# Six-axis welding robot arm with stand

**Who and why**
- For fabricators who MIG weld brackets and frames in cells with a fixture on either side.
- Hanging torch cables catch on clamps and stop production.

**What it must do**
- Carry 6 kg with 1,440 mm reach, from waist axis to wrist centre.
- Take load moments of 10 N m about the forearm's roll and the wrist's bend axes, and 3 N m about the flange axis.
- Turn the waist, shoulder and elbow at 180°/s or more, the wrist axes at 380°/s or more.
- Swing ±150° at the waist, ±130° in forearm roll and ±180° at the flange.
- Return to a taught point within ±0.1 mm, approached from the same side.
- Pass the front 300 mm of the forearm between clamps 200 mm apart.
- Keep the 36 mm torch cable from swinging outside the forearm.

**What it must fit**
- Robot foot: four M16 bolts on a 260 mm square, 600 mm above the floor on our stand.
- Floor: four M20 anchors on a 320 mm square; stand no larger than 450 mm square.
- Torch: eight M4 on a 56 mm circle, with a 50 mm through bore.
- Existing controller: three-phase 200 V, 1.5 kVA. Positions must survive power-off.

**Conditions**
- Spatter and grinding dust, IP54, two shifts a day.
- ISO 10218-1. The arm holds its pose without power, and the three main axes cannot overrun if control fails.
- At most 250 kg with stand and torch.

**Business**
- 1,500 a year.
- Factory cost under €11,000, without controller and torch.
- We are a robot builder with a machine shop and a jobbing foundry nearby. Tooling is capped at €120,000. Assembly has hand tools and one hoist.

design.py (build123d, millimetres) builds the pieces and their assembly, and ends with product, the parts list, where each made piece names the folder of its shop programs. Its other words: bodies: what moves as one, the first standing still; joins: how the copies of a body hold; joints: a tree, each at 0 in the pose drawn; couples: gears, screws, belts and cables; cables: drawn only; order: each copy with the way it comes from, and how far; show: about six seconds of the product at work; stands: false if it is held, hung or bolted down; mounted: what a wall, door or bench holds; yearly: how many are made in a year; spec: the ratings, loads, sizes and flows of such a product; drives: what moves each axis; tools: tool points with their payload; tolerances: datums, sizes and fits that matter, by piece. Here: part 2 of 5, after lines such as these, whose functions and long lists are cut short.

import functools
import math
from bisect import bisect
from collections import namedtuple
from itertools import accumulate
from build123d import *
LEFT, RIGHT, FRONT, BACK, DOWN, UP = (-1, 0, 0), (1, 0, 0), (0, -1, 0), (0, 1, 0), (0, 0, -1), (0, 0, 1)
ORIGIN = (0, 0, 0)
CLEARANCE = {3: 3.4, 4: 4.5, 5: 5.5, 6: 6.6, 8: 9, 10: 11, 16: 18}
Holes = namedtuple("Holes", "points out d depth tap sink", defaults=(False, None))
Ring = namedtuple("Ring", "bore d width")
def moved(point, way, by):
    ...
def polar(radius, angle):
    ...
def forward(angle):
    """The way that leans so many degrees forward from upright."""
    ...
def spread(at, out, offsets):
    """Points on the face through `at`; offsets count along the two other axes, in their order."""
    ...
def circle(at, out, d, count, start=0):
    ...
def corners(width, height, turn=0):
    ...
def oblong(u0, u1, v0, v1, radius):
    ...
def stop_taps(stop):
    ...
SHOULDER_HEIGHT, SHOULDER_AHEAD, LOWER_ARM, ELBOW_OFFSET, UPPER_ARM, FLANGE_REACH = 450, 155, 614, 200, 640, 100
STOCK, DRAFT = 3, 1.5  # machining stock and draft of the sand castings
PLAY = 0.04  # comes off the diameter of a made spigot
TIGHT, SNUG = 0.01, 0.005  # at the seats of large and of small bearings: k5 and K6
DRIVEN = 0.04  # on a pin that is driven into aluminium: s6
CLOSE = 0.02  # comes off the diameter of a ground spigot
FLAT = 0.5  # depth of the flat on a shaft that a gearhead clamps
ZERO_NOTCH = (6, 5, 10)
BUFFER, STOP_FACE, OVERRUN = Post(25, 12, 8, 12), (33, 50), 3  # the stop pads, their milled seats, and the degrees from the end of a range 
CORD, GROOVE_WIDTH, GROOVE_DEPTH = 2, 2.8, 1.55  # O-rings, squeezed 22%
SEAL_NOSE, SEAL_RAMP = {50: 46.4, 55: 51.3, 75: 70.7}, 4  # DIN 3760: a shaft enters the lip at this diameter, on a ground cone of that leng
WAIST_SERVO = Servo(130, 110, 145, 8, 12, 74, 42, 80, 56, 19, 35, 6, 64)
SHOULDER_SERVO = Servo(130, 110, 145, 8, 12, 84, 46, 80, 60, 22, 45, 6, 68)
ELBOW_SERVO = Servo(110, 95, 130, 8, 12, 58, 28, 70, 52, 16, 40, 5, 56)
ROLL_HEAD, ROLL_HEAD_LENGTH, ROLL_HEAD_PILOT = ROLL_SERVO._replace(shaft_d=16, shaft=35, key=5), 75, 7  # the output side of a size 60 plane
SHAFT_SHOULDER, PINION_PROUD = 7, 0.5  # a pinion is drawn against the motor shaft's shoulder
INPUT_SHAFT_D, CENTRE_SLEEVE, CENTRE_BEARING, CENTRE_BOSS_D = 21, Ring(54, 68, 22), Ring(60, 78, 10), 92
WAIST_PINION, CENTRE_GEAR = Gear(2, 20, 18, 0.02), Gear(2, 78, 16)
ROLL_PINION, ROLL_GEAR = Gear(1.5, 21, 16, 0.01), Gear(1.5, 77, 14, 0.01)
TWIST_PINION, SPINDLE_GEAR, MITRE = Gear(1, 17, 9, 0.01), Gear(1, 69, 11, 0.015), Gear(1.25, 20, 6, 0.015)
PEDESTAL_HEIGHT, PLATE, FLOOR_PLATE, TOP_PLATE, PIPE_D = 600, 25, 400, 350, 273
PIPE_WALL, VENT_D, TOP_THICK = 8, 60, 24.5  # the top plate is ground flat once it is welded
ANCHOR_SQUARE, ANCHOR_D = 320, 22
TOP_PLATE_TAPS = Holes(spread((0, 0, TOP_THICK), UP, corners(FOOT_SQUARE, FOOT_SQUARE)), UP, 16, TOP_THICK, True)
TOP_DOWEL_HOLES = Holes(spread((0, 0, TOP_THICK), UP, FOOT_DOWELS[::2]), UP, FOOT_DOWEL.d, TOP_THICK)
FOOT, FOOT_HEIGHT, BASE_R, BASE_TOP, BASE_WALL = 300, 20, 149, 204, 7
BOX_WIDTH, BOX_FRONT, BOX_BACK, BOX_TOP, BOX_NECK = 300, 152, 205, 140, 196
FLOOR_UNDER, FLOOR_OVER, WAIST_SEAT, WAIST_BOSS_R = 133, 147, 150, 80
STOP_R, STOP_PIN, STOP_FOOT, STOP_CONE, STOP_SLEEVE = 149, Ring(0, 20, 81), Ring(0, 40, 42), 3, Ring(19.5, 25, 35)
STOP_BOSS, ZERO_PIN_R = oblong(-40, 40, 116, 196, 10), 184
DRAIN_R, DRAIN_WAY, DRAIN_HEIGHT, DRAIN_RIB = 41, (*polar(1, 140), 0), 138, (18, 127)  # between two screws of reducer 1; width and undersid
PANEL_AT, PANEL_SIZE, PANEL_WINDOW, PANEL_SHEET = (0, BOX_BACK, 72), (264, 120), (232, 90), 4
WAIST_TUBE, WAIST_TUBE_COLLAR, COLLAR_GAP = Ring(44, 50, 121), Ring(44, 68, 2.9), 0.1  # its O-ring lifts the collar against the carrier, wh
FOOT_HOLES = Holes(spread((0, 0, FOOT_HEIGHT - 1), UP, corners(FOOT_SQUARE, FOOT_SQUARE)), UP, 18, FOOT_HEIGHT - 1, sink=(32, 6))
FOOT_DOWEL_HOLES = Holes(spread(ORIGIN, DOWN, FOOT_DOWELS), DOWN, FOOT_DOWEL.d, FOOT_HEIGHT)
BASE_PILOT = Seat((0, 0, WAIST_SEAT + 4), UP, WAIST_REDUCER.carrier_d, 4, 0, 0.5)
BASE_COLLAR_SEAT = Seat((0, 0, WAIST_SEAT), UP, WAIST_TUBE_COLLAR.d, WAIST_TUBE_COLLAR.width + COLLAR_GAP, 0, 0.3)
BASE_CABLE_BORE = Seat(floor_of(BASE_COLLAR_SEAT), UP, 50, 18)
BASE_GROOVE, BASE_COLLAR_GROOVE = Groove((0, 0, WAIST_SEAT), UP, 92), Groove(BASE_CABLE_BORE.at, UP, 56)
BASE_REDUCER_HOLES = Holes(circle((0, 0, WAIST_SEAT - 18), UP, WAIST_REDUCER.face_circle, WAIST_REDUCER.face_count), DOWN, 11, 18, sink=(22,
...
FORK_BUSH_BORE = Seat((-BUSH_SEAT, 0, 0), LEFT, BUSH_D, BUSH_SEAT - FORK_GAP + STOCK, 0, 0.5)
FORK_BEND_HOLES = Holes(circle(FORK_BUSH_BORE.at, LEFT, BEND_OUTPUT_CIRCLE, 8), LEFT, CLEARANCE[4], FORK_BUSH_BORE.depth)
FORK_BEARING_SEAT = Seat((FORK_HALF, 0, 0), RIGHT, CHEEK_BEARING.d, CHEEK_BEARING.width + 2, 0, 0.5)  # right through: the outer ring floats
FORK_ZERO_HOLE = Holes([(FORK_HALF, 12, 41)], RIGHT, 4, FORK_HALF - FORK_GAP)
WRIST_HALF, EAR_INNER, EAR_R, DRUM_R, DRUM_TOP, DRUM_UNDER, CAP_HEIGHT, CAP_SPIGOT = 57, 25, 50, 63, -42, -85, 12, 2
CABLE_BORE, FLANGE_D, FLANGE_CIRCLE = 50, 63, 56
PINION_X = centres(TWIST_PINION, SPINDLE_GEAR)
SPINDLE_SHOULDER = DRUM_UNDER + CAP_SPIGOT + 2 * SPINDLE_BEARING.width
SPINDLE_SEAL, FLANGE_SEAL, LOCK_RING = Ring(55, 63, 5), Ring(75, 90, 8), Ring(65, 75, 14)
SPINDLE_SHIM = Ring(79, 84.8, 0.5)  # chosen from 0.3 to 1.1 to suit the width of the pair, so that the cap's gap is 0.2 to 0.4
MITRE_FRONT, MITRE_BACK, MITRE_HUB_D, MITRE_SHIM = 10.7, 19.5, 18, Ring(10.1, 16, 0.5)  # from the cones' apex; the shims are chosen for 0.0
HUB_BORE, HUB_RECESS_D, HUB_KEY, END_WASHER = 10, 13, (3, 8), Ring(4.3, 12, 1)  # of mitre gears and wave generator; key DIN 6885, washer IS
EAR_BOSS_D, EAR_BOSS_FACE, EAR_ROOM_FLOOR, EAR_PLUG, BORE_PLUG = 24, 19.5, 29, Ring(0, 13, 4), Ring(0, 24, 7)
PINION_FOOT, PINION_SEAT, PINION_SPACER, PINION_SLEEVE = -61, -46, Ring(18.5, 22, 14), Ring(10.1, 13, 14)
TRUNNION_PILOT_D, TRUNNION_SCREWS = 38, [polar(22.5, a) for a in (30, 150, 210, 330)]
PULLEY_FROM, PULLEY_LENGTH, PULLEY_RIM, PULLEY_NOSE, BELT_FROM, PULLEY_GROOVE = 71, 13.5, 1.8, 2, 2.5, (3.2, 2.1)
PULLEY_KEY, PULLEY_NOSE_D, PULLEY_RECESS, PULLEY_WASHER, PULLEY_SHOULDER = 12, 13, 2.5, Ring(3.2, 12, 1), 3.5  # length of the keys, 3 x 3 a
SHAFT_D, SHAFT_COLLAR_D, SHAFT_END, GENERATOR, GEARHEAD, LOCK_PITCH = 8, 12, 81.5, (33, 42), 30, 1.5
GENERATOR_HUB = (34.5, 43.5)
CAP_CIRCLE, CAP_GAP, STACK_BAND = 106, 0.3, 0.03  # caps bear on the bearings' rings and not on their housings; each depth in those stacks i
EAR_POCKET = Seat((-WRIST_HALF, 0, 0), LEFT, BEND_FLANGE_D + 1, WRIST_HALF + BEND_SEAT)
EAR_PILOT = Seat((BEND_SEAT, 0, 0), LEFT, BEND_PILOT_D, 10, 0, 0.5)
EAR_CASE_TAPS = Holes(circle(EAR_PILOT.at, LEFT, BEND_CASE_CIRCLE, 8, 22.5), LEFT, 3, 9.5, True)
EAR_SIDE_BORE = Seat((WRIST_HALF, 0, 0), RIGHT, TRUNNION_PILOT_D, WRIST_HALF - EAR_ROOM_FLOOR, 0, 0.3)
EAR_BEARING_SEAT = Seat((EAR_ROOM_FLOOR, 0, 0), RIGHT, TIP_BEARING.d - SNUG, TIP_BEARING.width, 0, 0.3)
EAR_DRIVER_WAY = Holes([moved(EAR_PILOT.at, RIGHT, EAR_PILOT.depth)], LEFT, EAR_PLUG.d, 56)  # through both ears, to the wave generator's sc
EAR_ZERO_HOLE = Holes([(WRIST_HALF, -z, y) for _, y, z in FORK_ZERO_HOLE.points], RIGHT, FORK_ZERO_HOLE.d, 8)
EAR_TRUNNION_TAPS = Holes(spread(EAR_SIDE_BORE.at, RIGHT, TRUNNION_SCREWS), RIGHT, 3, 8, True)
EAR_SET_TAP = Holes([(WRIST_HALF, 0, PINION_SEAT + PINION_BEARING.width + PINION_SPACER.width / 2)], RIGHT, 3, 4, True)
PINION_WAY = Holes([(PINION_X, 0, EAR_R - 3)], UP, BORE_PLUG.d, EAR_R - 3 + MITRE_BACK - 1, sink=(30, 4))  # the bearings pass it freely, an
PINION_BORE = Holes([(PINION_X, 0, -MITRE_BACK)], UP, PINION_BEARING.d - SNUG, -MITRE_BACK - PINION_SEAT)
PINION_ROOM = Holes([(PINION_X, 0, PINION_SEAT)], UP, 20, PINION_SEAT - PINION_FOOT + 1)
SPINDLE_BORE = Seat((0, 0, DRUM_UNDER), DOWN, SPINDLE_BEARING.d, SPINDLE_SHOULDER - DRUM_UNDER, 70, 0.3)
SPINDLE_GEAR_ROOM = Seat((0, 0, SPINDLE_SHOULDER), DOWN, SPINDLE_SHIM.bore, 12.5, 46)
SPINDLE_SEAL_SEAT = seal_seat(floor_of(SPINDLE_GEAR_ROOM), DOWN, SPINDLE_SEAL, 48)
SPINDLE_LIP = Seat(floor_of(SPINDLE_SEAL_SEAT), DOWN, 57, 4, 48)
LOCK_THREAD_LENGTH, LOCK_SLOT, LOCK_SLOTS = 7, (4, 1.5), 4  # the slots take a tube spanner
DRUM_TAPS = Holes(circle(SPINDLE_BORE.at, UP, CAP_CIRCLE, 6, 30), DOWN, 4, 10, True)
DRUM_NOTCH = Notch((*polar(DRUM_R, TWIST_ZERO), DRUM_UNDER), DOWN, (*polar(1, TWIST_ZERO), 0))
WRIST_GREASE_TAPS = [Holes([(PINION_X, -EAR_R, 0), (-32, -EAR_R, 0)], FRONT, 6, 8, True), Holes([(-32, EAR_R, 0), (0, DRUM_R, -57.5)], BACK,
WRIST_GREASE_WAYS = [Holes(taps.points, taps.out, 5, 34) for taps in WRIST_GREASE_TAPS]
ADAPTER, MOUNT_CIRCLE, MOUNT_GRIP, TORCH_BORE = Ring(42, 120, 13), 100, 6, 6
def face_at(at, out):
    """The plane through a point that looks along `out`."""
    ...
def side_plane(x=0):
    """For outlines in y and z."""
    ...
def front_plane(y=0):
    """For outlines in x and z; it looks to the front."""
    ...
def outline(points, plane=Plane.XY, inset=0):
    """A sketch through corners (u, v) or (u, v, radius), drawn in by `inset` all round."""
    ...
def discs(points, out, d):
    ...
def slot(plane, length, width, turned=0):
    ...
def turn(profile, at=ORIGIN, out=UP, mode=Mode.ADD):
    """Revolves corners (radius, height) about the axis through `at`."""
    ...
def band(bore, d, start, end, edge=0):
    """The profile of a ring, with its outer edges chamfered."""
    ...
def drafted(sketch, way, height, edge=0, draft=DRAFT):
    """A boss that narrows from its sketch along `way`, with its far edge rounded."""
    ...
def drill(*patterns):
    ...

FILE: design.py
def drill_points(*patterns):
    for holes in patterns:
        for at in holes.points:
            turn([(0, 0), (holes.d / 2, 0), (0, -0.3 * holes.d)], moved(at, holes.out, -holes.depth), holes.out, Mode.SUBTRACT)


def bore(*seats):
    for seat in seats:
        r = seat.d / 2
        mouth = [(r, -seat.lead / math.tan(math.radians(seat.slope))), (r + seat.lead, 0)] if seat.lead else []
        turn([(0, -seat.depth), (r, -seat.depth), *mouth, (r + seat.lead, STOCK + 1), (0, STOCK + 1)], seat.at, seat.out, Mode.SUBTRACT)


def groove(*grooves):
    for g in grooves:
        turn(band(g.bore + CORD - GROOVE_WIDTH, g.bore + CORD + GROOVE_WIDTH, -GROOVE_DEPTH, 0), g.at, g.out, Mode.SUBTRACT)


def spigot_groove(d, z):
    turn(band(d - 2 * GROOVE_DEPTH, d, z - GROOVE_WIDTH / 2, z + GROOVE_WIDTH / 2), mode=Mode.SUBTRACT)


def notch(*notches):
    width, depth, length = ZERO_NOTCH
    for n in notches:
        extrude(slot(Plane(n.at, x_dir=n.way, z_dir=n.out), 2 * depth, width), -length, mode=Mode.SUBTRACT)


def stop_wall(stop, x, stock=0):
    """The plan of the wall between a stop's two pads."""
    ends = [[moved(moved(tap.points[0], tap.out, stock), forward(a), by)[1:] for by in (-60, 300)] for tap, a in zip(stop_taps(stop), stop.angles)]
    with BuildSketch(side_plane(x)) as plan:
        with Locations(stop.at[1:]):
            Circle(stop.outer)
            Circle(stop.inner, mode=Mode.SUBTRACT)
        add(outline(ends[0] + ends[1][::-1]), mode=Mode.INTERSECT)
    return plan.sketch


def face_off(at, out, d=1200):
    """Takes the stock off a face."""
    extrude(discs([at], out, d), 2 * STOCK, mode=Mode.SUBTRACT)


def ridge(at, out, pull, reach):
    """Lets a cast face that stands across the parting fall away to both sides of it."""
    fall = reach * math.tan(math.radians(1.2))
    plane = Plane(at, x_dir=pull, z_dir=Vector(pull).cross(Vector(out)))
    extrude(outline([(0, 0), (reach, -fall), (reach, 10), (-reach, 10), (-reach, -fall)], plane), reach, both=True, mode=Mode.SUBTRACT)


def section(x, y0, y1, half, fullness):
    """A rounded outline across X, from y0 to y1 and `half` to each side of the parting, from which it leans in by the draft."""
    middle, reach, edges = (y0 + y1) / 2, (y1 - y0) / 2, []
    lean = math.tan(math.radians(2 * DRAFT)) * half
    turns = [k * math.pi / 400 for k in range(401)]
    rise = [abs(math.sin(t)) ** (2 / fullness) if 0 < k < 400 else 0 for k, t in enumerate(turns)]
    for high in (half, -half):
        fine = [Vector(x, middle + (reach - lean * r) * math.copysign(abs(math.cos(t)) ** (2 / fullness), math.cos(t)), high * r) for t, r in zip(turns, rise)]
        run = [0, *accumulate((b - a).length for a, b in zip(fine, fine[1:]))]
        spots = [(bisect(run, s := run[-1] * k / 12) - 1, s) for k in range(1, 12)]
        points = [fine[0], *(fine[i] + (fine[i + 1] - fine[i]) * ((s - run[i]) / (run[i + 1] - run[i])) for i, s in spots), fine[-1]]
        ways = [Vector(0, -lean, way * high).normalized() * (run[-1] / 12) for way in (1, -1)]
        edges.append(Edge.make_spline(points, ways, parameters=list(range(13)), scale=False))
    return Wire(edges)


def even(rows, count):
    """Rows at even steps, on curves that pass through the given ones without overshooting."""
    steps = [math.hypot(b[0] - a[0], max(abs(v - u) for u, v in zip(a[1:4], b[1:4]))) for a, b in zip(rows, rows[1:])]
    rates = [[(v - u) / h for u, v in zip(a, b)] for a, b, h in zip(rows, rows[1:], steps)]
    slopes = [rates[0], *([2 * p * q / (p + q) if p * q > 0 else 0 for p, q in zip(a, b)] for a, b in zip(rates, rates[1:])), rates[-1]]
    out = []
    for i in range(count):
        s, k = i * sum(steps) / (count - 1), 0
        while k < len(steps) - 1 and s > steps[k]:
            s, k = s - steps[k], k + 1
        t, h = s / steps[k], steps[k]
        out.append([(1 + 2 * t) * (1 - t) ** 2 * a + t * (1 - t) ** 2 * h * p + t * t * (3 - 2 * t) * b + t * t * (t - 1) * h * q
                    for a, b, p, q in zip(rows[k], rows[k + 1], slopes[k], slopes[k + 1])])
    return out


def barrel_end(row, way):
    """Rows that close a limb round the joint's axis at `row`."""
    x, y0, y1, half, fullness = row
    return [(x + way * half * math.sqrt(1 - f * f), y0, y1, half * f, fullness) for f in (0.97, 0.9, 0.8, 0.65, 0.5, 0.35, 0.2)][::way]


def flowing(rows, plane, count):
    """A smooth solid through rows, along the plane's X."""
    return Solid.make_loft([plane * section(*row) for row in even(rows, count)])


def tooth_angle(gear, r):
    """Half the angle that a 20 degree involute tooth takes at a radius."""
    pitch = gear.module * gear.teeth / 2
    base = pitch * math.cos(math.radians(20))
    at_pitch, here = (math.tan(a) - a for a in (math.acos(min(base / radius, 1)) for radius in (pitch, r)))
    return math.degrees((math.pi / 2 - gear.thin / gear.module) / gear.teeth + at_pitch - here)


def toothed(gear, plane=Plane.XY, over=0):
    """A sketch of involute teeth, one of them on +x, drawn on past their tips by `over`."""
    m, z = gear.module, gear.teeth
    base, root, tip = m * z / 2 * math.cos(math.radians(20)), m * (z / 2 - 1.25), m * (z / 2 + 1) + over
    half_tooth, low = functools.partial(tooth_angle, gear), max(base, root)
    radii = [low + share * (tip - low) for share in (0, 0.1, 0.3, 0.6, 1)]
    with BuildSketch(plane) as sketch:
        with BuildLine():
            edges = []
            for a in (360 * k / z for k in range(z)):
                for way in (-1, 1):
                    edges.append(Edge.make_spline([Vector(polar(r, a + way * half_tooth(r))) for r in radii]))
                    if base > root:
                        edges.append(Edge.make_line(*[polar(r, a + way * half_tooth(r)) for r in (root, base)]))
                edges.append(Edge.make_three_point_arc(*[polar(tip, a + way * half_tooth(tip)) for way in (-1, 0, 1)]))
                edges.append(Edge.make_three_point_arc(*[polar(root, a + 180 / z + way * (180 / z - half_tooth(root))) for way in (-1, 0, 1)]))
            add(edges)
        make_face()
    return sketch.sketch


# ---------------------------------------------------------------- pedestal


def make_floor_plate():
    with BuildPart() as plate:
        extrude(outline(corners(FLOOR_PLATE, FLOOR_PLATE)), PLATE)
        fillet(plate.edges().filter_by(Axis.Z), 3)
        with Locations(*corners(ANCHOR_SQUARE, ANCHOR_SQUARE)):
            Hole(ANCHOR_D / 2)
        Hole(VENT_D / 2)
    return plate.part


def make_pedestal_pipe():
    with BuildPart() as pipe:
        turn(band(PIPE_D - 2 * PIPE_WALL, PIPE_D, 0, PEDESTAL_HEIGHT - PLATE - TOP_THICK))
    return pipe.part


def make_top_plate():
    with BuildPart() as plate:
        extrude(outline(corners(TOP_PLATE, TOP_PLATE)), TOP_THICK)
        fillet(plate.edges().filter_by(Axis.Z), 3)
        Hole(VENT_D / 2)
        drill(TOP_PLATE_TAPS, TOP_DOWEL_HOLES)
    return plate.part


# ---------------------------------------------------------------- castings: the skin as cast, the cored rooms, then the machining


@functools.cache
def base_skin():
    under, lean = Plane.XY.offset(-STOCK), math.tan(math.radians(1)) * BASE_TOP
    rim, top = BASE_R - lean, BASE_TOP + STOCK
    with BuildPart() as skin:
        turn([(0, -STOCK), (BASE_R, -STOCK), (rim, top), (rim - BASE_WALL, top), (rim - BASE_WALL - 2, FLOOR_OVER, 6),
              (WAIST_BOSS_R + 4, FLOOR_OVER, 4), (WAIST_BOSS_R, BASE_PILOT.at[2] + STOCK), (0, BASE_PILOT.at[2] + STOCK)])
        neck, half = BOX_NECK / 2, BOX_WIDTH / 2 + 2
        box = [(neck, 100), (neck, BOX_FRONT, 8), (half, BOX_FRONT, 14), (half, BOX_BACK + 2 * STOCK - 1, 14)]
        add(drafted(outline(box + [(-u, *rest) for u, *rest in box[::-1]], under), UP, BOX_TOP + STOCK, 8, 1))
        add(drafted(outline(oblong(-FOOT / 2, FOOT / 2, -FOOT / 2, BOX_FRONT + 20, 14), under), UP, FOOT_HEIGHT + STOCK, 3))
        add(drafted(outline(STOP_BOSS, Plane.XY.offset(BOX_TOP - 4)), UP, top - BOX_TOP + 4))
        add(drafted(discs([moved(STOP_WELL.at, UP, STOCK)], UP, STOP_SEAT.d - STOCK), DOWN, STOP_WELL.depth + STOP_SEAT.depth, 4, 3), mode=Mode.SUBTRACT)
    return skin.part


@functools.cache
def base_room():
    """Under the reducer's floor, out to the connector window; open at the foot."""
    inner, (width, height), z = BASE_R - BASE_WALL, PANEL_WINDOW, PANEL_AT[2]
    boss = BASE_REDUCER_HOLES.points[0][2] - 2
    with BuildPart() as room:
        turn([(0, -30), (inner - 14, -30), (inner - 12, 10), (inner, 16, 4), (inner - 3, FLOOR_UNDER, 8), (WAIST_BOSS_R, FLOOR_UNDER), (WAIST_BOSS_R - 8, boss), (0, boss)])
        extrude(outline(oblong(9 - BOX_NECK / 2, BOX_NECK / 2 - 9, 14, BOX_TOP - 9, 8), front_plane(BOX_BACK - 14)), 100)
        extrude(outline(oblong(9 - BOX_WIDTH / 2, BOX_WIDTH / 2 - 9, 12, BOX_TOP - 8, 8), front_plane(BOX_BACK - 14)), BOX_BACK - BOX_FRONT - 23)
        extrude(outline(oblong(-width / 2, width / 2, z - height / 2, z + height / 2, 6), front_plane(BOX_BACK + 12)), 30)
        extrude(discs(EARTH_TAP.points, BACK, 16), -30, mode=Mode.SUBTRACT)
        rib = outline(oblong(DRAIN_R - 10, BASE_R, -DRAIN_RIB[0] / 2, DRAIN_RIB[0] / 2, 7), Plane((0, 0, DRAIN_HEIGHT), x_dir=DRAIN_WAY, z_dir=UP))
        add(drafted(rib, DOWN, DRAIN_HEIGHT - DRAIN_RIB[1], 2), mode=Mode.SUBTRACT)
    return room.part


def make_base():
    with BuildPart() as base:
        add(base_skin())
        add(base_room(), mode=Mode.SUBTRACT)
        face_off(ORIGIN, DOWN)
        face_off((0, 0, BASE_TOP), UP)
        face_off(BASE_PILOT.at, UP, 2 * WAIST_BOSS_R + 20)
        face_off(PANEL_AT, BACK)
        bore(BASE_PILOT, BASE_COLLAR_SEAT, BASE_CABLE_BORE, STOP_WELL, STOP_SEAT)
        groove(BASE_GROOVE, BASE_COLLAR_GROOVE)
        drill(FOOT_HOLES, FOOT_DOWEL_HOLES, BASE_REDUCER_HOLES, BASE_DOWEL_HOLE, BASE_PANEL_TAPS, BASE_ZERO_HOLE, EARTH_TAP, *WEEP_HOLES, WAIST_DRAIN, *WAIST_OUTLET)
        drill_points(WAIST_OUTLET[1])
    return base.part


def deck_plan():
    (x, y), (side, ahead) = DECK_CORNER, polar(HEAD_R, -3)
    with BuildSketch() as plan:
        with BuildLine():
            ThreePointArc((-side, ahead), (0, -HEAD_R), (side, ahead))
            Line((side, ahead), (x, y))
            ThreePointArc((x, y), (0, DECK_BACK), (-x, y))
            Line((-x, y), (-side, ahead))
        make_face()
        fillet(plan.vertices().group_by(Axis.Y)[-1], 22)
    return plan.sketch


@functools.cache
def head_deck():
    """The part of the turning head that draws straight from the sand."""
    under = Plane.XY.offset(HEAD_UNDER - STOCK)
    height = DECK_TOP - HEAD_UNDER + STOCK
    pad = [(WAIST_MOTOR_AT[0] + u, WAIST_MOTOR_AT[1] + v, 18) for u, v in corners(WAIST_SERVO.face + 4, WAIST_SERVO.face + 4, WAIST_MOTOR_TURN)]
    with BuildPart() as deck:
        add(drafted(under * deck_plan(), UP, height, 7))
        add(drafted(outline(pad, under), UP, WAIST_MOTOR_FACE - HEAD_UNDER + 2 * STOCK, 0, 1))
        for boss in SLING_BOSSES:
            add(drafted(outline(boss, under), UP, height + 12, 5))
        for lug, lug_height in SHIPPING_LUGS:
            add(drafted(outline(lug, under), UP, lug_height, 4))
        turn([(0, -4), (42, -4), (38, 5), (0, 5)], (0, 0, DECK_TOP))
        add(drafted(outline(panel_outline(POST_SIZE, 8, HARNESS_POST), Plane.XY.offset(DECK_TOP - 4)), UP, HARNESS_POST[2] + STOCK + 4 - DECK_TOP))
    return deck.part


@functools.cache
def deck_rooms():
    """The gear room of axis 1 and the pockets between the ribs, each drawn on past the deck's underside."""
    under = Plane.XY.offset(HEAD_UNDER - 20)
    pockets = [drafted(outline([(u, v, 9) for u, v in pocket], under), UP, DECK_TOP - DECK_WALL - under.origin.Z, 4) for pocket in DECK_POCKETS]
    boss = drafted(discs([(0, 0, GEAR_ROOM_TOP + 1)], DOWN, CENTRE_BOSS_D), DOWN, HEAD_BEARING_SEAT.depth + 1)
    return [drafted(discs([under.origin], UP, GEAR_ROOM_D + 3), UP, GEAR_ROOM_TOP - under.origin.Z, 3) - boss, *pockets]


def cowl_body(inset):
    z, y, half_width, half_length = COWL_TOP
    with BuildPart() as body:
        with BuildSketch(Plane.XY.offset(DECK_TOP - 6)):
            Circle(COWL_FOOT_R - inset)
        with BuildSketch(Plane.XY.offset(z)), Locations((0, y)):
            Ellipse(half_length - inset, half_width - inset, rotation=90)
        loft()
    return body.part


def buttress():
    with BuildPart() as brace:
        extrude(outline(BUTTRESS, front_plane(BUTTRESS_BACK + 2 * BUTTRESS_FILLET)), RING_R)
        with BuildPart(mode=Mode.SUBTRACT) as behind, Locations((TOWER_RIGHT, BUTTRESS_BACK, DECK_TOP)):
            Box(HEAD_R, HEAD_R, HEAD_R, align=Align.MIN)
            fillet(behind.edges(), BUTTRESS_FILLET)
    return brace.part


@functools.cache
def head_tower():
    """The shoulder ring on its web, with the lifting eye, the stop wall, and the cowl and buttress that brace it."""
    left = RING_LEFT + STOCK
    with BuildPart() as tower:
        add(cowl_body(0))
        add(cowl_body(COWL_WALL) - buttress(), mode=Mode.SUBTRACT)
        extrude(outline(COWL_ROOF, front_plane(-52)), 200, mode=Mode.INTERSECT)
        with BuildPart() as web:
            extrude(outline(TOWER, side_plane(left)), TOWER_RIGHT - left)
            fillet(web.edges().filter_by(Axis.X, reverse=True).filter_by_position(Axis.Z, DECK_TOP, SHOULDER_HEIGHT + 20), 4)
        add(drafted(outline(EYE_LUG, side_plane(left)), RIGHT, 20, 4))
        extrude(stop_wall(SHOULDER_STOP, RING_WEB), SHOULDER_STOP.at[0] - BUFFER.d / 2 - 1 - RING_WEB, RIGHT)
        turn([(0, RING_LEFT - STOCK), (RING_R + 2, RING_LEFT - STOCK), (RING_R + 2, RING_LEFT + 6), (RING_R, RING_LEFT + 9), (RING_R - 1, RING_RIGHT + STOCK),
              (SHOULDER_SERVO.pilot / 2 - STOCK, RING_RIGHT + STOCK), (SHOULDER_SERVO.pilot / 2 - STOCK - 1, RING_WEB + STOCK), (0, RING_WEB + STOCK)], SHOULDER_AT, RIGHT)
    return tower.part

def make_turning_head():
    with BuildPart() as head:
        add(head_deck())
        add(deck_rooms(), mode=Mode.SUBTRACT)
        face_off((0, 0, HEAD_UNDER), DOWN)
        face_off(WAIST_MOTOR_AT, UP, 180)
        face_off(HARNESS_POST, UP, POST_SIZE[1] + 2)
        with BuildPart():
            add(head_tower())
            face_off(RING_PILOT.at, LEFT, 2 * RING_R + 6)
            extrude(discs([SHOULDER_MOTOR_AT], RIGHT, 2 * RING_R + 4), 80, mode=Mode.SUBTRACT)
        with BuildSketch(Plane.XY.offset(HEAD_UNDER)):
            SlotArc(Edge.make_three_point_arc(*[polar(STOP_R, 90 + side * STOP_TRACK_END) for side in (-1, 0, 1)]), STOP_TRACK[0])
        extrude(amount=STOP_TRACK[1], dir=UP, mode=Mode.SUBTRACT)
        bore(HEAD_PILOT, HEAD_BEARING_SEAT, HEAD_BEARING_RELIEF, HEAD_SEAL_SEAT, HEAD_TUBE_BORE, WAIST_MOTOR_PILOT, WAIST_PINION_ROOM, RING_PILOT, SHOULDER_MOTOR_PILOT, RING_BORE)
        groove(WAIST_MOTOR_GROOVE, RING_GROOVE, SHOULDER_MOTOR_GROOVE)
        drill(HEAD_CASE_TAPS, HEAD_ZERO_HOLE, DECK_DRAINS, SHIPPING_HOLES, SLING_TAPS, HEAD_EARTH_TAP, WAIST_MOTOR_TAPS, WAIST_GREASE_TAPS, HARNESS_POST_TAPS)
        drill(RING_HOLES, RING_DOWEL_HOLE, SHOULDER_MOTOR_TAPS, *stop_taps(SHOULDER_STOP), EYE_HOLE, *SHOULDER_OUTLET)
        notch(RING_NOTCH)
    return head.part


ALONG_ARM = Plane(ORIGIN, x_dir=UP, z_dir=BACK)
RECESS_PLANE = face_at(RECESS_FLOOR, LEFT).rotated((0, -RECESS_SLANT, 0))


def arm_recess(wall=0):
    return drafted(outline(panel_outline(RECESS, 30), RECESS_PLANE.offset(-wall), -wall / 2), tuple(RECESS_PLANE.z_dir), 24, draft=-30)


@functools.cache
def lower_arm_skin():
    with BuildPart() as skin:
        add(flowing(barrel_end(ARM_ROWS[0], -1) + ARM_ROWS + barrel_end(ARM_ROWS[-1], 1), ALONG_ARM, 40))
        add(arm_recess(), mode=Mode.SUBTRACT)
        for seat, r, back in ((LOWER_HUB_BORE, LOWER_HUB_R, LOWER_HUB_BACK), (UPPER_HUB_BORE, UPPER_HUB_R, UPPER_HUB_BACK)):
            depth = back - seat.at[0]
            with BuildPart():
                turn([(0, depth - 2), (r, depth, 8), (r, STOCK + 2), (0, STOCK + 2)], seat.at, RIGHT)
                ridge(moved(seat.at, RIGHT, STOCK + 1), RIGHT, BACK, r + 2)
        for way in (FRONT, BACK):
            add(drafted(outline(LOWER_LUG, front_plane()), way, LOWER_LUG_HALF, 3))
            add(drafted(outline(UPPER_LUG, front_plane()), way, UPPER_LUG_HALF, 3))
        for x, y, z in ENTRY_PADS:
            half_width, half_length = ENTRY_SIZE[0] / 2 + 2, ENTRY_SIZE[1] / 2 + 2
            add(drafted(outline(oblong(x - half_width, x + half_width, z - half_length, z + half_length, 12), front_plane(y - 36)), BACK, 36 + STOCK))
        add(drafted(discs([moved(ARM_EARTH_TAP.points[0], FRONT, 20)], BACK, 20), BACK, 22))
    return skin.part


@functools.cache
def lower_arm_room():
    """The harness channel, with its two windows."""
    with BuildPart() as room:
        add(flowing(ARM_ROOM_ROWS, ALONG_ARM, 24))
        add(arm_recess(8), mode=Mode.SUBTRACT)
        for x, y, z in ENTRY_PADS:
            half_width, half_length = ENTRY_WINDOW[0] / 2 + 1, ENTRY_WINDOW[1] / 2 + 1
            add(drafted(outline(oblong(x - half_width, x + half_width, z - half_length, z + half_length, 12), front_plane(y - 40)), BACK, 70))
    return room.part


def make_lower_arm():
    with BuildPart() as arm:
        add(lower_arm_skin())
        add(lower_arm_room(), mode=Mode.SUBTRACT)
        face_off(LOWER_HUB_BORE.at, RIGHT, 2 * LOWER_HUB_R + 4)
        face_off(UPPER_HUB_BORE.at, RIGHT, 2 * UPPER_HUB_R + 4)
        for x, y, z in ENTRY_PADS:
            extrude(outline(panel_outline(ENTRY_FACE, 10, (x, z)), front_plane(y)), -2 * STOCK, mode=Mode.SUBTRACT)
        bore(LOWER_HUB_BORE, UPPER_HUB_BORE, *HUB_WELLS)
        drill(LOWER_HUB_TAPS, UPPER_HUB_TAPS, ARM_GREASE_TAPS, ARM_ENTRY_TAPS, ARM_EARTH_TAP)
        notch(*HUB_NOTCHES)
    return arm.part


ROLL_AXIS_AT = (0, 0, ELBOW_OFFSET)


@functools.cache
def elbow_skin():
    half = DISC_HALF + STOCK
    with BuildPart() as skin:
        turn([(0, -half), (DISC_R - 1, -half, 6), (DISC_R, 0), (DISC_R - 1, half, 6), (0, half)], ORIGIN, RIGHT)
        for way in (LEFT, RIGHT):
            add(drafted(outline(NECK, side_plane()), way, NECK_HALF, 8))
        add(drafted(stop_wall(ELBOW_STOP, 0, STOCK), LEFT, BUFFER.d / 2 + 1 - ELBOW_STOP.at[0]))
        add(drafted(outline(NECK_POCKET, side_plane(NECK_HALF + 1)), LEFT, NECK_HALF, 3, 3), mode=Mode.SUBTRACT)
        add(drafted(discs([(half, 0, 0)], RIGHT, ELBOW_SERVO.pilot - 2 * STOCK), LEFT, half - 1, 3, 3), mode=Mode.SUBTRACT)
        add(drafted(outline(CASE, side_plane()), LEFT, STOCK - CASE_LEFT))
        add(drafted(outline(CASE, side_plane()), RIGHT, CASE_RIGHT, 7))
        turn([(0, BARREL_FRONT - STOCK - 2), (BARREL_R, BARREL_FRONT - STOCK), (BARREL_R, BARREL_BACK, 14), (0, BARREL_BACK + 1.5)], ROLL_AXIS_AT, BACK)
    return skin.part


@functools.cache
def elbow_room():
    """The gear room of axis 4, the open bay of its motor, and the window to the junction cover."""
    with BuildPart() as room:
        mouth, gears, tail = ROLL_BEARING.d / 2 - STOCK, ROLL_ROOM_D / 2, BARREL_TUBE_BORE.d / 2 - STOCK
        turn([(0, BARREL_FRONT - 30), (mouth, BARREL_FRONT - 28), (mouth, ROLL_SEAT - STOCK), (gears, ROLL_SEAT - STOCK),
              (gears, ROLL_ROOM_BACK, 2), (tail, ROLL_ROOM_BACK), (tail, BARREL_BACK + 10), (0, BARREL_BACK + 10)], ROLL_AXIS_AT, BACK)
        turn([(0, 0), (21, 0), (21, 21), (12, 23), (12, 28), (0, 28)], (ROLL_MOTOR_AT[0], ROLL_ROOM_BACK, ELBOW_OFFSET), FRONT)
        for way, reach in ((LEFT, -BAY_LEFT), (RIGHT, CASE_RIGHT + 20)):
            add(drafted(outline(oblong(BARREL_BACK + 2, -10, BAY_FLOOR, BAY_ROOF, 8), side_plane()), way, reach, draft=1))
        add(drafted(outline(CASE_WINDOW, side_plane(BAY_LEFT + 2)), LEFT, 34, draft=1))
    return room.part


def make_elbow_housing():
    with BuildPart() as housing:
        add(elbow_skin())
        add(elbow_room(), mode=Mode.SUBTRACT)
        face_off(DISC_PILOT.at, LEFT, 2 * DISC_R + 4)
        face_off(ELBOW_MOTOR_AT, RIGHT, 2 * DISC_R + 4)
        face_off(BARREL_MOUTH.at, FRONT)
        face_off((CASE_LEFT, 0, 0), LEFT)
        extrude(outline(oblong(CASE_LEFT, CASE_RIGHT, BAY_PLATE[0][1] - 2, 280, 0), front_plane(CASE_BACK)), -8, mode=Mode.SUBTRACT)
        extrude(outline(panel_outline((ROLL_MOTOR_PAD, ROLL_MOTOR_PAD), 10), face_at(ROLL_MOTOR_AT, BACK)), STOCK + 1, mode=Mode.SUBTRACT)
        for tap in stop_taps(ELBOW_STOP):
            extrude(outline(corners(*STOP_FACE), face_at(tap.points[0], tap.out)), 2 * STOCK, mode=Mode.SUBTRACT)
        bore(DISC_PILOT, ELBOW_MOTOR_PILOT, DISC_BORE, BARREL_MOUTH, BARREL_SEAL_FACE, BARREL_SEAL_SEAT, BARREL_TUBE_BORE, ROLL_MOTOR_PILOT, ROLL_MOTOR_RECESS)
        groove(DISC_GROOVE, ELBOW_MOTOR_GROOVE)
        drill(DISC_HOLES, DISC_DOWEL_HOLE, ELBOW_MOTOR_TAPS, *stop_taps(ELBOW_STOP), BARREL_TAPS, ROLL_MOTOR_TAPS, JACK_TAP, CASE_COVER_TAPS, BAY_PLATE_TAPS, FEEDER_TAPS)
        drill(*BARREL_GREASE_TAPS, *BARREL_GREASE_WAYS, *ELBOW_OUTLET)
        notch(DISC_NOTCH, BARREL_NOTCH)
    return housing.part


def dish(shape, crown, way, depth, edge, inset):
    if not crown:
        return drafted(outline(shape, side_plane(-way[0]), inset), way, depth + 1 - inset, edge - inset, 3)
    with BuildPart() as body:
        loft([outline(shape, side_plane(-way[0]), inset), outline(crown, side_plane(way[0] * depth), inset)], ruled=True)
        face_off(moved(ORIGIN, way, depth - inset), way)
        fillet(body.edges().group_by(Axis(ORIGIN, way))[-1], edge - inset)
    return body.part


def cover_casting(shape, screws, way, depth, edge, crown=None):
    """A dished cover with its rim on x = 0, a boss for each screw, and 1 mm of stock on the rim. A crowned one has a notch over each screw."""
    boss, middle = 8.6 if crown else 6, sum(y for y, _ in screws) / len(screws)
    with BuildPart() as room:
        add(dish(shape, crown, way, depth, edge, COVER_WALL))
        for at in spread(moved(ORIGIN, way, -1), way, screws):
            turn([(0, 0), (boss, 0), (boss + 2, depth), (0, depth)], at, way, Mode.SUBTRACT)
    with BuildPart() as cover:
        add(dish(shape, crown, way, depth, edge, 0))
        add(room.part, mode=Mode.SUBTRACT)
        for y, z in screws if crown else ():
            out = math.copysign(1, y - middle)
            hollow = [(y - 5 * out, z - 5, 4.8), (y + 12 * out, z - 5), (y + 12 * out, z + 5), (y - 5 * out, z + 5, 4.8)]
            add(drafted(outline(hollow, side_plane(way[0] * (JUNCTION_GRIP + 1))), way, depth, draft=-2), mode=Mode.SUBTRACT)
    return cover.part


def cover_holes(screws, way, depth, grip):
    return Holes(spread(moved(ORIGIN, way, grip), way, screws), way, CLEARANCE[4], grip, sink=(8, depth - grip))


def make_junction_cover():
    with BuildPart() as cover:
        add(cover_casting(JUNCTION_COVER, JUNCTION_SCREWS, LEFT, JUNCTION_DEPTH, JUNCTION_EDGE, JUNCTION_CROWN))
        face_off(ORIGIN, RIGHT)
        drill(cover_holes(JUNCTION_SCREWS, LEFT, JUNCTION_DEPTH, JUNCTION_GRIP), USER_SOCKET_TAPS)
        bore(USER_SOCKET_BORE)
    return cover.part


@functools.cache
def fork_skin():
    with BuildPart() as skin:
        for way in (LEFT, RIGHT):
            add(drafted(outline(CHEEK, side_plane(), -2), way, FORK_HALF + STOCK))
        add(flowing(THROAT_ROWS, Plane(ORIGIN, x_dir=BACK, z_dir=RIGHT), 14))
        ridge((0, FORK_ROOT + STOCK - 0.2, 0), BACK, RIGHT, 60)
    return skin.part


@functools.cache
def fork_room():
    """The gap between the cheeks, the torch cable's tunnel and the room of the wrist motors."""
    gap, inner, end = FORK_GAP + 1, FORK_HALF - 8, BULKHEAD - 2
    with BuildPart() as motors:
        extrude(outline([(SCOOP_BACK + FORK_WALL, TUNNEL_TOP + FORK_WALL, 4), (MOTOR_FLOOR_END, TUNNEL_TOP + FORK_WALL), (MOTOR_FLOOR_END + 10, TUNNEL_TOP - 4),
                         (320, 44), (320, HUMP_TOP - FORK_WALL, 34), (SCOOP_BACK + FORK_WALL, HUMP_TOP - FORK_WALL, 4)], side_plane()), inner, both=True)
    with BuildPart() as room:
        extrude(outline([(-gap, -80), (gap, -80), (gap, SCOOP_BACK, 50), (-gap, SCOOP_BACK, 50)], Plane.XY.offset(-80)), 215)
        extrude(discs([(-gap, 0, 0)], RIGHT, 60), STOCK, mode=Mode.SUBTRACT)
        tunnel = [(-TUNNEL_HALF, -TUNNEL_HALF, 42), (TUNNEL_HALF, -TUNNEL_HALF, 42), (TUNNEL_HALF, TUNNEL_TOP, 10), (-TUNNEL_HALF, TUNNEL_TOP, 10)]
        extrude(outline(tunnel, front_plane(end - 12)), end - 12 - SCOOP_BACK + 40)
        extrude(outline([(-40, SCOOP_BACK), (40, SCOOP_BACK), (34, CHIN, 32), (-34, CHIN, 32)]), -60)
        turn([(0, MOTOR_FLOOR_END + 2), (TUNNEL_HALF - 1, MOTOR_FLOOR_END + 2), (TUNNEL_HALF - 1, end), (24, end), (24, FORK_ROOT + 30), (0, FORK_ROOT + 31)], ORIGIN, BACK)
        extrude(outline(oblong(-LEAD_CHANNEL[0] / 2 - 1, LEAD_CHANNEL[0] / 2 + 1, 0, LEAD_CHANNEL[1] + 1, 3), front_plane(FORK_ROOT + STOCK)), FORK_ROOT - end + 5)
        add(motors.part)
    return room.part


def motor_windows(at, turned, inset=0):
    """The corners of the two openings that a wrist motor goes through."""
    along, across = (0, *polar(1, turned)), forward(turned)
    return [[moved(moved(at, along, u), across, v) for u, v, _ in oblong(u0 + inset, u1 - inset, v0 + inset, v1 - inset, 0)] for u0, u1, v0, v1 in MOTOR_WINDOWS]


def make_upper_arm():
    with BuildPart() as fork:
        add(fork_skin())
        add(fork_room(), mode=Mode.SUBTRACT)
        for side in (LEFT, RIGHT):
            face_off(moved(ORIGIN, side, FORK_HALF), side)
        face_off(FORK_PILOT.at, BACK)
        face_off((-FORK_GAP, 0, 0), RIGHT, 70)
        for window in motor_windows(BEND_MOTOR_AT, BEND_MOTOR_TURN) + motor_windows(TWIST_MOTOR_AT, TWIST_MOTOR_TURN):
            extrude(outline([(y, z, 5) for _, y, z in window], side_plane(window[0][0])), 9, both=True, mode=Mode.SUBTRACT)
        bore(FORK_PILOT, BULKHEAD_FACE, FORK_BUSH_RECESS, FORK_BUSH_BORE, FORK_BEARING_SEAT)
        drill(FORK_HOLES, FORK_DOWEL_HOLE, *FORK_COVER_TAPS, BEND_PLATE_TAPS, TWIST_PLATE_TAPS, FORK_BEND_HOLES, FORK_ZERO_HOLE)
    return fork.part


@functools.cache
def make_twist_side_cover():
    with BuildPart() as cover:
        add(cover_casting(CHEEK, COVER_SCREWS, RIGHT, COVER_DEPTH, COVER_EDGE))
        face_off(ORIGIN, LEFT)
        drill(cover_holes(COVER_SCREWS, RIGHT, COVER_DEPTH, COVER_GRIP))
    return cover.part


def make_bend_side_cover():
    twin = make_twist_side_cover()
    with BuildPart() as cover:
        mirror(twin, Plane.YZ)
    return cover.part


@functools.cache
def wrist_skin():
    half, under = WRIST_HALF + STOCK, DRUM_UNDER - STOCK
    with BuildPart() as skin:
        with BuildSketch(side_plane()):
            Circle(EAR_R)
            Polygon((-46, 0), (-38, DRUM_TOP - 14), (38, DRUM_TOP - 14), (46, 0), align=None)
        extrude(amount=half, both=True)
        extrude(outline([(EAR_INNER, 0), (EAR_INNER + 2, 60), (-EAR_INNER - 2, 60), (-EAR_INNER, 0), (-EAR_INNER - 2, -60), (EAR_INNER + 2, -60)]), 70, both=True, mode=Mode.SUBTRACT)
        turn([(0, EAR_BOSS_FACE - 0.2), (EAR_BOSS_D / 2, EAR_BOSS_FACE + 0.2, 3), (EAR_BOSS_D / 2 + 4, EAR_INNER + 2), (0, EAR_INNER + 2)], ORIGIN, RIGHT)
        turn([(0, under - 1), (DRUM_R, under - 1), (DRUM_R, DRUM_TOP - 1, 10), (0, DRUM_TOP + 1)])
        ridge((0, 0, under - 0.5), DOWN, BACK, DRUM_R + 2)
        extrude(outline([(half, 0), (half - 2, 70), (2 - half, 70), (-half, 0), (2 - half, -70), (half - 2, -70)]), 100, both=True, mode=Mode.INTERSECT)
    return skin.part


@functools.cache
def wrist_room():
    with BuildPart() as room:
        turn([(0, DRUM_UNDER - 31), (36, DRUM_UNDER - 30), (36, SPINDLE_SEAL_SEAT.at[2] - STOCK), (24, SPINDLE_SEAL_SEAT.at[2] - STOCK), (24, DRUM_TOP + 20), (0, DRUM_TOP + 21)])
    return room.part


def make_wrist_body():
    with BuildPart() as body:
        add(wrist_skin())
        add(wrist_room(), mode=Mode.SUBTRACT)
        for side in (LEFT, RIGHT):
            face_off(moved(ORIGIN, side, WRIST_HALF), side)
        face_off(SPINDLE_BORE.at, DOWN)
        bore(EAR_POCKET, EAR_PILOT, EAR_SIDE_BORE, EAR_BEARING_SEAT, SPINDLE_BORE, SPINDLE_GEAR_ROOM, SPINDLE_SEAL_SEAT, SPINDLE_LIP)
        turn([(0, -1), (PINION_WAY.d / 2 - 2, -1), (PINION_WAY.d / 2, 1), (PINION_WAY.d / 2, 10), (0, 10)], PINION_BORE.points[0], mode=Mode.SUBTRACT)
        drill(PINION_WAY, PINION_BORE, PINION_ROOM, EAR_DRIVER_WAY, EAR_CASE_TAPS, EAR_TRUNNION_TAPS, EAR_SET_TAP, EAR_ZERO_HOLE, DRUM_TAPS, *WRIST_GREASE_TAPS, *WRIST_GREASE_WAYS)
        drill_points(*WRIST_GREASE_WAYS)
        notch(DRUM_NOTCH)
    return body.part


# ---------------------------------------------------------------- turned pieces
# Each has an outer and an inner profile: corners (radius, z), from its low end to its high end.


def steps(start, *lands, edge=0.5):
    """An outer profile through lands (diameter, z of its end), with both ends chamfered."""
    points = []
    for d, end in lands:
        points += [(d / 2, start), (d / 2, end)]
        start = end
    (r0, z0), (r1, z1) = points[0], points[-1]
    return [(r0 - edge, z0), (r0, z0 + abs(edge)), *points[1:-1], (r1, z1 - abs(edge)), (r1 - edge, z1)]


def bores(start, *lands, edge=0.5):
    """An inner profile, with a lead-in at both mouths."""
    return steps(start, *lands, edge=-edge)

def nosed(outer, end=1):
    """The profile with the cone that leads a lip seal on, at its high end (1) or its low end (-1)."""
    *body, (r, _), (_, z) = outer[::end]
    return [*body, (r, z - end * SEAL_RAMP), (SEAL_NOSE[2 * r] / 2, z)][::end]


def turn_blank(outer, inner=None, **more):
    turn(outer + (inner[::-1] if inner else [(0, outer[-1][1]), (0, outer[0][1])]), **more)


def flat_on_shaft(start, end, d):
    extrude(outline(oblong(d / 2 - FLAT, d, -d / 2, d / 2, 0), Plane.XY.offset(start)), end - start, mode=Mode.SUBTRACT)


def hub_key(start, end, d=HUB_BORE, mode=Mode.SUBTRACT):
    """The key of a wrist shaft, or its seat."""
    extrude(slot(face_at((d / 2 - KEY_SUNK, 0, (start + end) / 2), RIGHT), end - start, HUB_KEY[0], 90), HUB_KEY[0], mode=mode)


def hub_keyway(start, end, d=HUB_BORE):
    extrude(outline(oblong(0, d / 2 + KEYWAY_DEPTH, -HUB_KEY[0] / 2, HUB_KEY[0] / 2, 0), Plane.XY.offset(start)), end - start, mode=Mode.SUBTRACT)


def guide_tube(tube, collar):
    return nosed(steps(0, (collar.d - PLAY, collar.width), (tube.d, tube.width))), bores(0, (tube.bore, tube.width))


def pinion_blank(gear, s, hub_d):
    end = s.shaft + PINION_PROUD
    return steps(SHAFT_SHOULDER, (hub_d, end - gear.width), (tip_d(gear), end)), bores(SHAFT_SHOULDER, (s.shaft_d, end), edge=0.3)


def tip_d(gear):
    return gear.module * (gear.teeth + 2)


def cut_teeth(gear, start):
    plane = Plane.XY.offset(start)
    extrude(discs([plane.origin], UP, tip_d(gear) + 4) - toothed(gear, plane, 0.2), gear.width, mode=Mode.SUBTRACT)


BEARING_LIP = PULLEY_FROM - PULLEY_NOSE  # from the wrist centre to the lip that holds a pulley shaft's bearings
SPINDLE_GEAR_FROM = FLANGE_REACH + SPINDLE_SHOULDER
LOCK_FROM = SPINDLE_GEAR_FROM - 2 * SPINDLE_BEARING.width - LOCK_RING.width
LOCK_GROOVE_FROM, LOCK_GROOVE_D = LOCK_FROM + LOCK_THREAD_LENGTH + 0.5, LOCK_RING.bore - 2 * GROOVE_DEPTH  # the thread's relief holds an O-ring
KEY_SUNK, KEYWAY_DEPTH = 1.8, 1.4  # DIN 6885, for a key 3 x 3
MOTOR_KEY_SEAT, PULLEY_KEY_SEAT = (PULLEY_SHOULDER + 0.5, PULLEY_SHOULDER + 0.5 + PULLEY_KEY), (BEARING_LIP + 0.3, SHAFT_END + 3)
BEND_SLEEVE, BUSH_FLOAT = Ring(SHAFT_D + 0.1, 11, BEARING_LIP - BUSH_FROM - 2 * BEND_BEARING.width), 0.1  # the bush's web is shorter than the sleeve, so the balls stay free
MITRE_KEY, GENERATOR_KEY = [(end - 0.3 - HUB_KEY[1], end - 0.3) for end in (MITRE_BACK, GENERATOR_HUB[1])]
PINION_KEY_SEAT, GENERATOR_KEY_SEAT = (-MITRE_KEY[1], 3 - MITRE_KEY[0]), (GENERATOR_KEY[0] - 3, GENERATOR_KEY[1])  # both run out at the shaft's end
# Roll spindle and roll gear: z from the sleeve's face toward the back. The gear's skirt clamps the bearing's inner ring.
ROLL_RING_TO, ROLL_TEETH_FROM = ROLL_SEAT - ROLL_OUTPUT, ROLL_TEETH - ROLL_OUTPUT
ROLL_RING_FROM, ROLL_SHOULDER, ROLL_WEB, ROLL_SPINDLE_LENGTH = ROLL_RING_TO - ROLL_BEARING.width, ROLL_TEETH_FROM - CAP_GAP, 8.5, 90

WAIST_TUBE_PROFILES = guide_tube(WAIST_TUBE, WAIST_TUBE_COLLAR)
STOP_PIN_PROFILES = ([*steps(0, (STOP_FOOT.d + DRIVEN, STOP_FOOT.width), edge=1), (STOP_PIN.d / 2 + STOP_CONE, STOP_FOOT.width), (STOP_PIN.d / 2, STOP_FOOT.width + STOP_CONE),
                      *steps(0, (STOP_PIN.d, STOP_PIN.width), edge=1)[2:]],)
WAIST_PINION_PROFILES = pinion_blank(WAIST_PINION, WAIST_SERVO, 33)
ROLL_PINION_PROFILES = pinion_blank(ROLL_PINION, ROLL_HEAD, 27)
ROLL_SPINDLE_PROFILES = (nosed(steps(0, (ROLL_FRONT_SEAL.bore - CLOSE, ROLL_RING_FROM), (ROLL_BEARING.bore - TIGHT, ROLL_SHOULDER), (ROLL_REAR_SEAL.bore, ROLL_SPINDLE_LENGTH), edge=1)),
                         bores(0, (ROLL_BORE, ROLL_SPINDLE_LENGTH)))
ROLL_GEAR_PROFILES = (steps(ROLL_RING_TO, (ROLL_FRONT_SEAL.bore, ROLL_TEETH_FROM), (tip_d(ROLL_GEAR), ROLL_TEETH_FROM + ROLL_GEAR.width)),
                      bores(ROLL_RING_TO, (ROLL_BEARING.bore + TIGHT, ROLL_TEETH_FROM), (ROLL_REAR_SEAL.bore + 1, ROLL_TEETH_FROM + ROLL_WEB), (98, ROLL_TEETH_FROM + ROLL_GEAR.width)))
ROLL_COVER_PROFILES = ([*steps(-CAP_SPIGOT, (ROLL_BEARING.d - PLAY, CAP_GAP), (2 * BARREL_R, 7))[:-2], (BARREL_R, 7), (BARREL_R - 9, ROLL_COVER_LENGTH)],
                       bores(-CAP_SPIGOT, (ROLL_FRONT_SEAL.d, ROLL_COVER_LENGTH - 3), (ROLL_FRONT_SEAL.bore + 2, ROLL_COVER_LENGTH)))
SLEEVE_PROFILES = ([(SLEEVE_ROOT_D / 2 - 0.5, -3), (SLEEVE_ROOT_D / 2, -2.5), (SLEEVE_ROOT_D / 2, 22), (SLEEVE_TIP_D / 2, 66), (SLEEVE_TIP_D / 2, SLEEVE_LENGTH),
                    *steps(0, (0, SLEEVE_LENGTH), (SLEEVE_SPIGOT.d - PLAY, SLEEVE_LENGTH + SLEEVE_SPIGOT.width))[3:]],
                   bores(-3, (ROLL_FRONT_SEAL.bore, 0), (SLEEVE_SPIGOT.bore, SLEEVE_LENGTH + SLEEVE_SPIGOT.width)))
BUSH_PROFILES = (steps(BUSH_FROM, (BUSH_D - CLOSE, BUSH_SEAT), (BUSH_FLANGE.d, BUSH_SEAT + BUSH_FLANGE.width), (BUSH_D + 2, BEARING_LIP)),
                 bores(BUSH_FROM, (BEND_BEARING.d, BUSH_FROM + BEND_BEARING.width), (BEND_BEARING.d - 2.5, BEARING_LIP - BEND_BEARING.width - BUSH_FLOAT), (BEND_BEARING.d, BEARING_LIP), edge=0.3))
TRUNNION_PROFILES = (steps(-3, (TRUNNION_PILOT_D - CLOSE, 0), (CHEEK_BEARING.bore + TIGHT, FORK_HALF - WRIST_HALF), (CHEEK_BEARING.bore + 4, BEARING_LIP + 1 - WRIST_HALF)),
                     bores(-3, (29, BEARING_LIP - CROSS_BEARING.width - WRIST_HALF), (CROSS_BEARING.d - SNUG, BEARING_LIP - WRIST_HALF), (CROSS_BEARING.d - 2.5, BEARING_LIP + 1 - WRIST_HALF), edge=0.3))
BEND_SHAFT_PROFILES = (steps(GENERATOR_HUB[0] + 0.3, (HUB_BORE - TIGHT, GENERATOR_HUB[1]), (SHAFT_COLLAR_D, BUSH_FROM), (SHAFT_D, SHAFT_END)),)  # js5: the end screw clamps pulley, rings and sleeve
BEND_SLEEVE_PROFILES = steps(0, (BEND_SLEEVE.d, BEND_SLEEVE.width), edge=0.2), bores(0, (BEND_SLEEVE.bore, BEND_SLEEVE.width), edge=0.2)
CROSS_SHAFT_PROFILES = (steps(EAR_ROOM_FLOOR - TIP_BEARING.width - PINION_X, (TIP_BEARING.bore - SNUG, EAR_ROOM_FLOOR + 1 - PINION_X), (HUB_BORE - 1, MITRE_FRONT - 2.7), (SHAFT_COLLAR_D, MITRE_FRONT),
                              (HUB_BORE + SNUG, BEARING_LIP - 0.5 - PINION_X), (SHAFT_D - TIGHT, SHAFT_END - PINION_X)),)
PINION_SHAFT_PROFILES = (steps(PINION_FOOT, (tip_d(TWIST_PINION), PINION_FOOT + TWIST_PINION.width), (PINION_SLEEVE.d, PINION_SEAT), (HUB_BORE, -MITRE_FRONT - 0.3)),)  # js5: the end screw clamps gear, rings and sleeve
PINION_SLEEVE_PROFILES = steps(0, (PINION_SLEEVE.d, PINION_SLEEVE.width), edge=0.2), bores(0, (PINION_SLEEVE.bore, PINION_SLEEVE.width), edge=0.2)
PINION_SPACER_PROFILES = steps(0, (PINION_SPACER.d - 0.1, PINION_SPACER.width), edge=0.3), bores(0, (PINION_SPACER.bore, PINION_SPACER.width), edge=0.3)
SPINDLE_PROFILES = (nosed(steps(0, (FLANGE_D - PLAY, LOCK_FROM), (LOCK_RING.bore, LOCK_GROOVE_FROM), (LOCK_GROOVE_D, LOCK_GROOVE_FROM + GROOVE_WIDTH), (SPINDLE_BEARING.bore + SNUG, SPINDLE_GEAR_FROM),
                                (tip_d(SPINDLE_GEAR), SPINDLE_GEAR_FROM + SPINDLE_GEAR.width), (SPINDLE_SEAL.bore, FLANGE_REACH + DRUM_TOP))),
                    bores(0, (CABLE_BORE, FLANGE_REACH + DRUM_TOP), edge=0.3))
LOCK_PILOT_D = SPINDLE_BEARING.bore + CLOSE
LOCK_RING_PROFILES = (nosed(steps(0, (LOCK_RING.d, LOCK_RING.width - 1), (71, LOCK_RING.width), edge=0.3), -1),
                      [*bores(0, (LOCK_RING.bore, LOCK_THREAD_LENGTH), (LOCK_PILOT_D, LOCK_RING.width), edge=0.3)[:-2], (LOCK_PILOT_D / 2, LOCK_RING.width - 1), (LOCK_PILOT_D / 2 + 0.5, LOCK_RING.width)])
CAP_PROFILES = (steps(SPINDLE_SHIM.width - CAP_SPIGOT, (SPINDLE_BEARING.d - PLAY, CAP_GAP), (2 * DRUM_R, CAP_HEIGHT), edge=0.3),
                bores(SPINDLE_SHIM.width - CAP_SPIGOT, (SPINDLE_SHIM.bore, CAP_HEIGHT - FLANGE_SEAL.width), (FLANGE_SEAL.d, CAP_HEIGHT)))
LEAD_DRUM_PROFILES = steps(0, (LEAD_DRUM.d, LEAD_DRUM.width), (BARREL_TUBE_BORE.d - 0.5, LEAD_DRUM.width + DRUM_SPIGOT), edge=1), bores(0, (LEAD_DRUM.bore, LEAD_DRUM.width + DRUM_SPIGOT))
LEAD_COLLAR_PROFILES = steps(0, (LEAD_COLLAR.d, LEAD_COLLAR.width)), bores(0, (LEAD_COLLAR.bore, LEAD_COLLAR.width))
ADAPTER_PROFILES = steps(-2.5, (FLANGE_D + 9, 0), (ADAPTER.d, ADAPTER.width)), bores(-2.5, (FLANGE_D, 0), (ADAPTER.bore, ADAPTER.width))
MOTOR_PULLEY_PROFILES = (steps(0.5, (2 * pulley_r(MOTOR_TEETH) + 4, 0.5 + PULLEY_RIM), (2 * pulley_r(MOTOR_TEETH), PULLEY_LENGTH), edge=0.3), bores(0.5, (SHAFT_D, PULLEY_LENGTH), edge=0.3))
WRIST_PULLEY_PROFILES = (steps(-PULLEY_NOSE, (PULLEY_NOSE_D, 0), (2 * pulley_r(WRIST_TEETH), PULLEY_LENGTH - PULLEY_RIM), (2 * pulley_r(WRIST_TEETH) + 4, PULLEY_LENGTH), edge=0.3),
                         bores(-PULLEY_NOSE, (SHAFT_D, PULLEY_LENGTH - PULLEY_RECESS), (HUB_RECESS_D, PULLEY_LENGTH), edge=0.3))
STOP_PIN_TAP = Holes([(0, 0, STOP_PIN.width)], UP, 8, 12, True)  # to draw a bent pin
ROLL_OUTPUT_TAPS = Holes(circle(ORIGIN, UP, ROLL_OUTPUT_CIRCLE, ROLL_SCREWS, 15), DOWN, 5, 11, True)
ROLL_GEAR_TAPS = Holes(circle((0, 0, ROLL_SHOULDER), UP, ROLL_GEAR_CIRCLE, 8), UP, 5, 10, True)
ROLL_GEAR_HOLES = Holes(circle((0, 0, ROLL_TEETH_FROM + ROLL_WEB), UP, ROLL_GEAR_CIRCLE, 8), UP, CLEARANCE[5], ROLL_WEB)
BUSH_HOLES = Holes(circle((0, 0, BUSH_SEAT + BUSH_FLANGE.width), UP, BEND_OUTPUT_CIRCLE, 8), UP, CLEARANCE[4], BUSH_FLANGE.width)
BEND_SHAFT_TAP, PINION_SHAFT_TAP = Holes([(0, 0, GENERATOR_HUB[0] + 0.3)], DOWN, 4, 9, True), Holes([(0, 0, -MITRE_FRONT - 0.3)], UP, 4, 9, True)
BEND_PULLEY_TAP, CROSS_PULLEY_TAP = (Holes([(0, 0, end)], UP, 3, 8, True) for end in (SHAFT_END, SHAFT_END - PINION_X))
MOTOR_PULLEY_TAP = Holes([(pulley_r(MOTOR_TEETH), 0, BELT_FROM + BELT_WIDTH / 2)], RIGHT, 4, pulley_r(MOTOR_TEETH) - 2, True)
LEAD_DRUM_TAPS = Holes(spread(ORIGIN, UP, DRUM_SCREWS), DOWN, 4, 14, True)
DRUM_SLOT_ENDS = [moved((*polar(LEAD_R, LEAD_ENTRY), 0), (*polar(1, LEAD_ENTRY + 90), 0), by) for by in (0, 34)]
LEAD_COLLAR_TAP = Holes([(-LEAD_COLLAR.d / 2, 0, LEAD_COLLAR.width / 2)], LEFT, 4, 7, True)
LINER_COLLAR_HOLE = Holes([(-LINER.d / 2, 0, ROLL_OUTPUT - COLLAR_BACK + LEAD_COLLAR.width / 2)], LEFT, 4.2, 3)  # the tip of the collar's screw stands in it


def make_waist_guide_tube():
    with BuildPart() as tube:
        turn_blank(*WAIST_TUBE_PROFILES)
    return tube.part


def make_waist_stop_pin():
    """Its soft shank stands the drive's 8.2 kN, yields at 9.5 kN and folds in its well at 16 kN, when its foot presses on the base with 80 MPa."""
    with BuildPart() as pin:
        turn_blank(*STOP_PIN_PROFILES)
        drill(STOP_PIN_TAP)
    return pin.part


def make_torch_liner():
    """z as for the roll sleeve, with which it turns."""
    front = SLEEVE_ROOT - LINER_FROM
    with BuildPart() as liner:
        turn(band(LINER.bore, LINER.d, front - LINER.width, front))
        drill(LINER_HOLE, LINER_COLLAR_HOLE)
    return liner.part


def make_lead_drum():
    """It stands on the bay plate and carries the spindle's bore on through the bay; the leads enter by its slot."""
    (x0, y0, _), (x1, y1, _) = DRUM_SLOT_ENDS
    with BuildPart() as drum:
        turn_blank(*LEAD_DRUM_PROFILES)
        with BuildSketch():
            SlotCenterPoint(((x0 + x1) / 2, (y0 + y1) / 2), (x1, y1), DRUM_SLOT[0])
        extrude(amount=DRUM_SLOT[1], mode=Mode.SUBTRACT)
        drill(LEAD_DRUM_TAPS)
    return drum.part


def make_lead_collar():
    """It turns with the liner. The U rolls on its face z = 0, and the leads leave round a corner of its slot."""
    half = COLLAR_SLOT / 2
    side = [(half, LEAD_COLLAR.width + 1), (half, 0, COLLAR_CORNER), (half + COLLAR_CORNER + 1, 0), (half + COLLAR_CORNER + 1, -1)]
    with BuildPart() as collar:
        turn_blank(*LEAD_COLLAR_PROFILES)
        extrude(outline(side + [(-y, *rest) for y, *rest in side[::-1]], side_plane()), LEAD_COLLAR.d, mode=Mode.SUBTRACT)
        drill(LEAD_COLLAR_TAP)
    return collar.part


def make_waist_pinion():
    with BuildPart() as pinion:
        turn_blank(*WAIST_PINION_PROFILES)
        cut_teeth(WAIST_PINION, WAIST_SERVO.shaft + PINION_PROUD - WAIST_PINION.width)
        extrude(keyed_bore(WAIST_SERVO, 0), WAIST_SERVO.shaft + 1, mode=Mode.SUBTRACT)
    return pinion.part
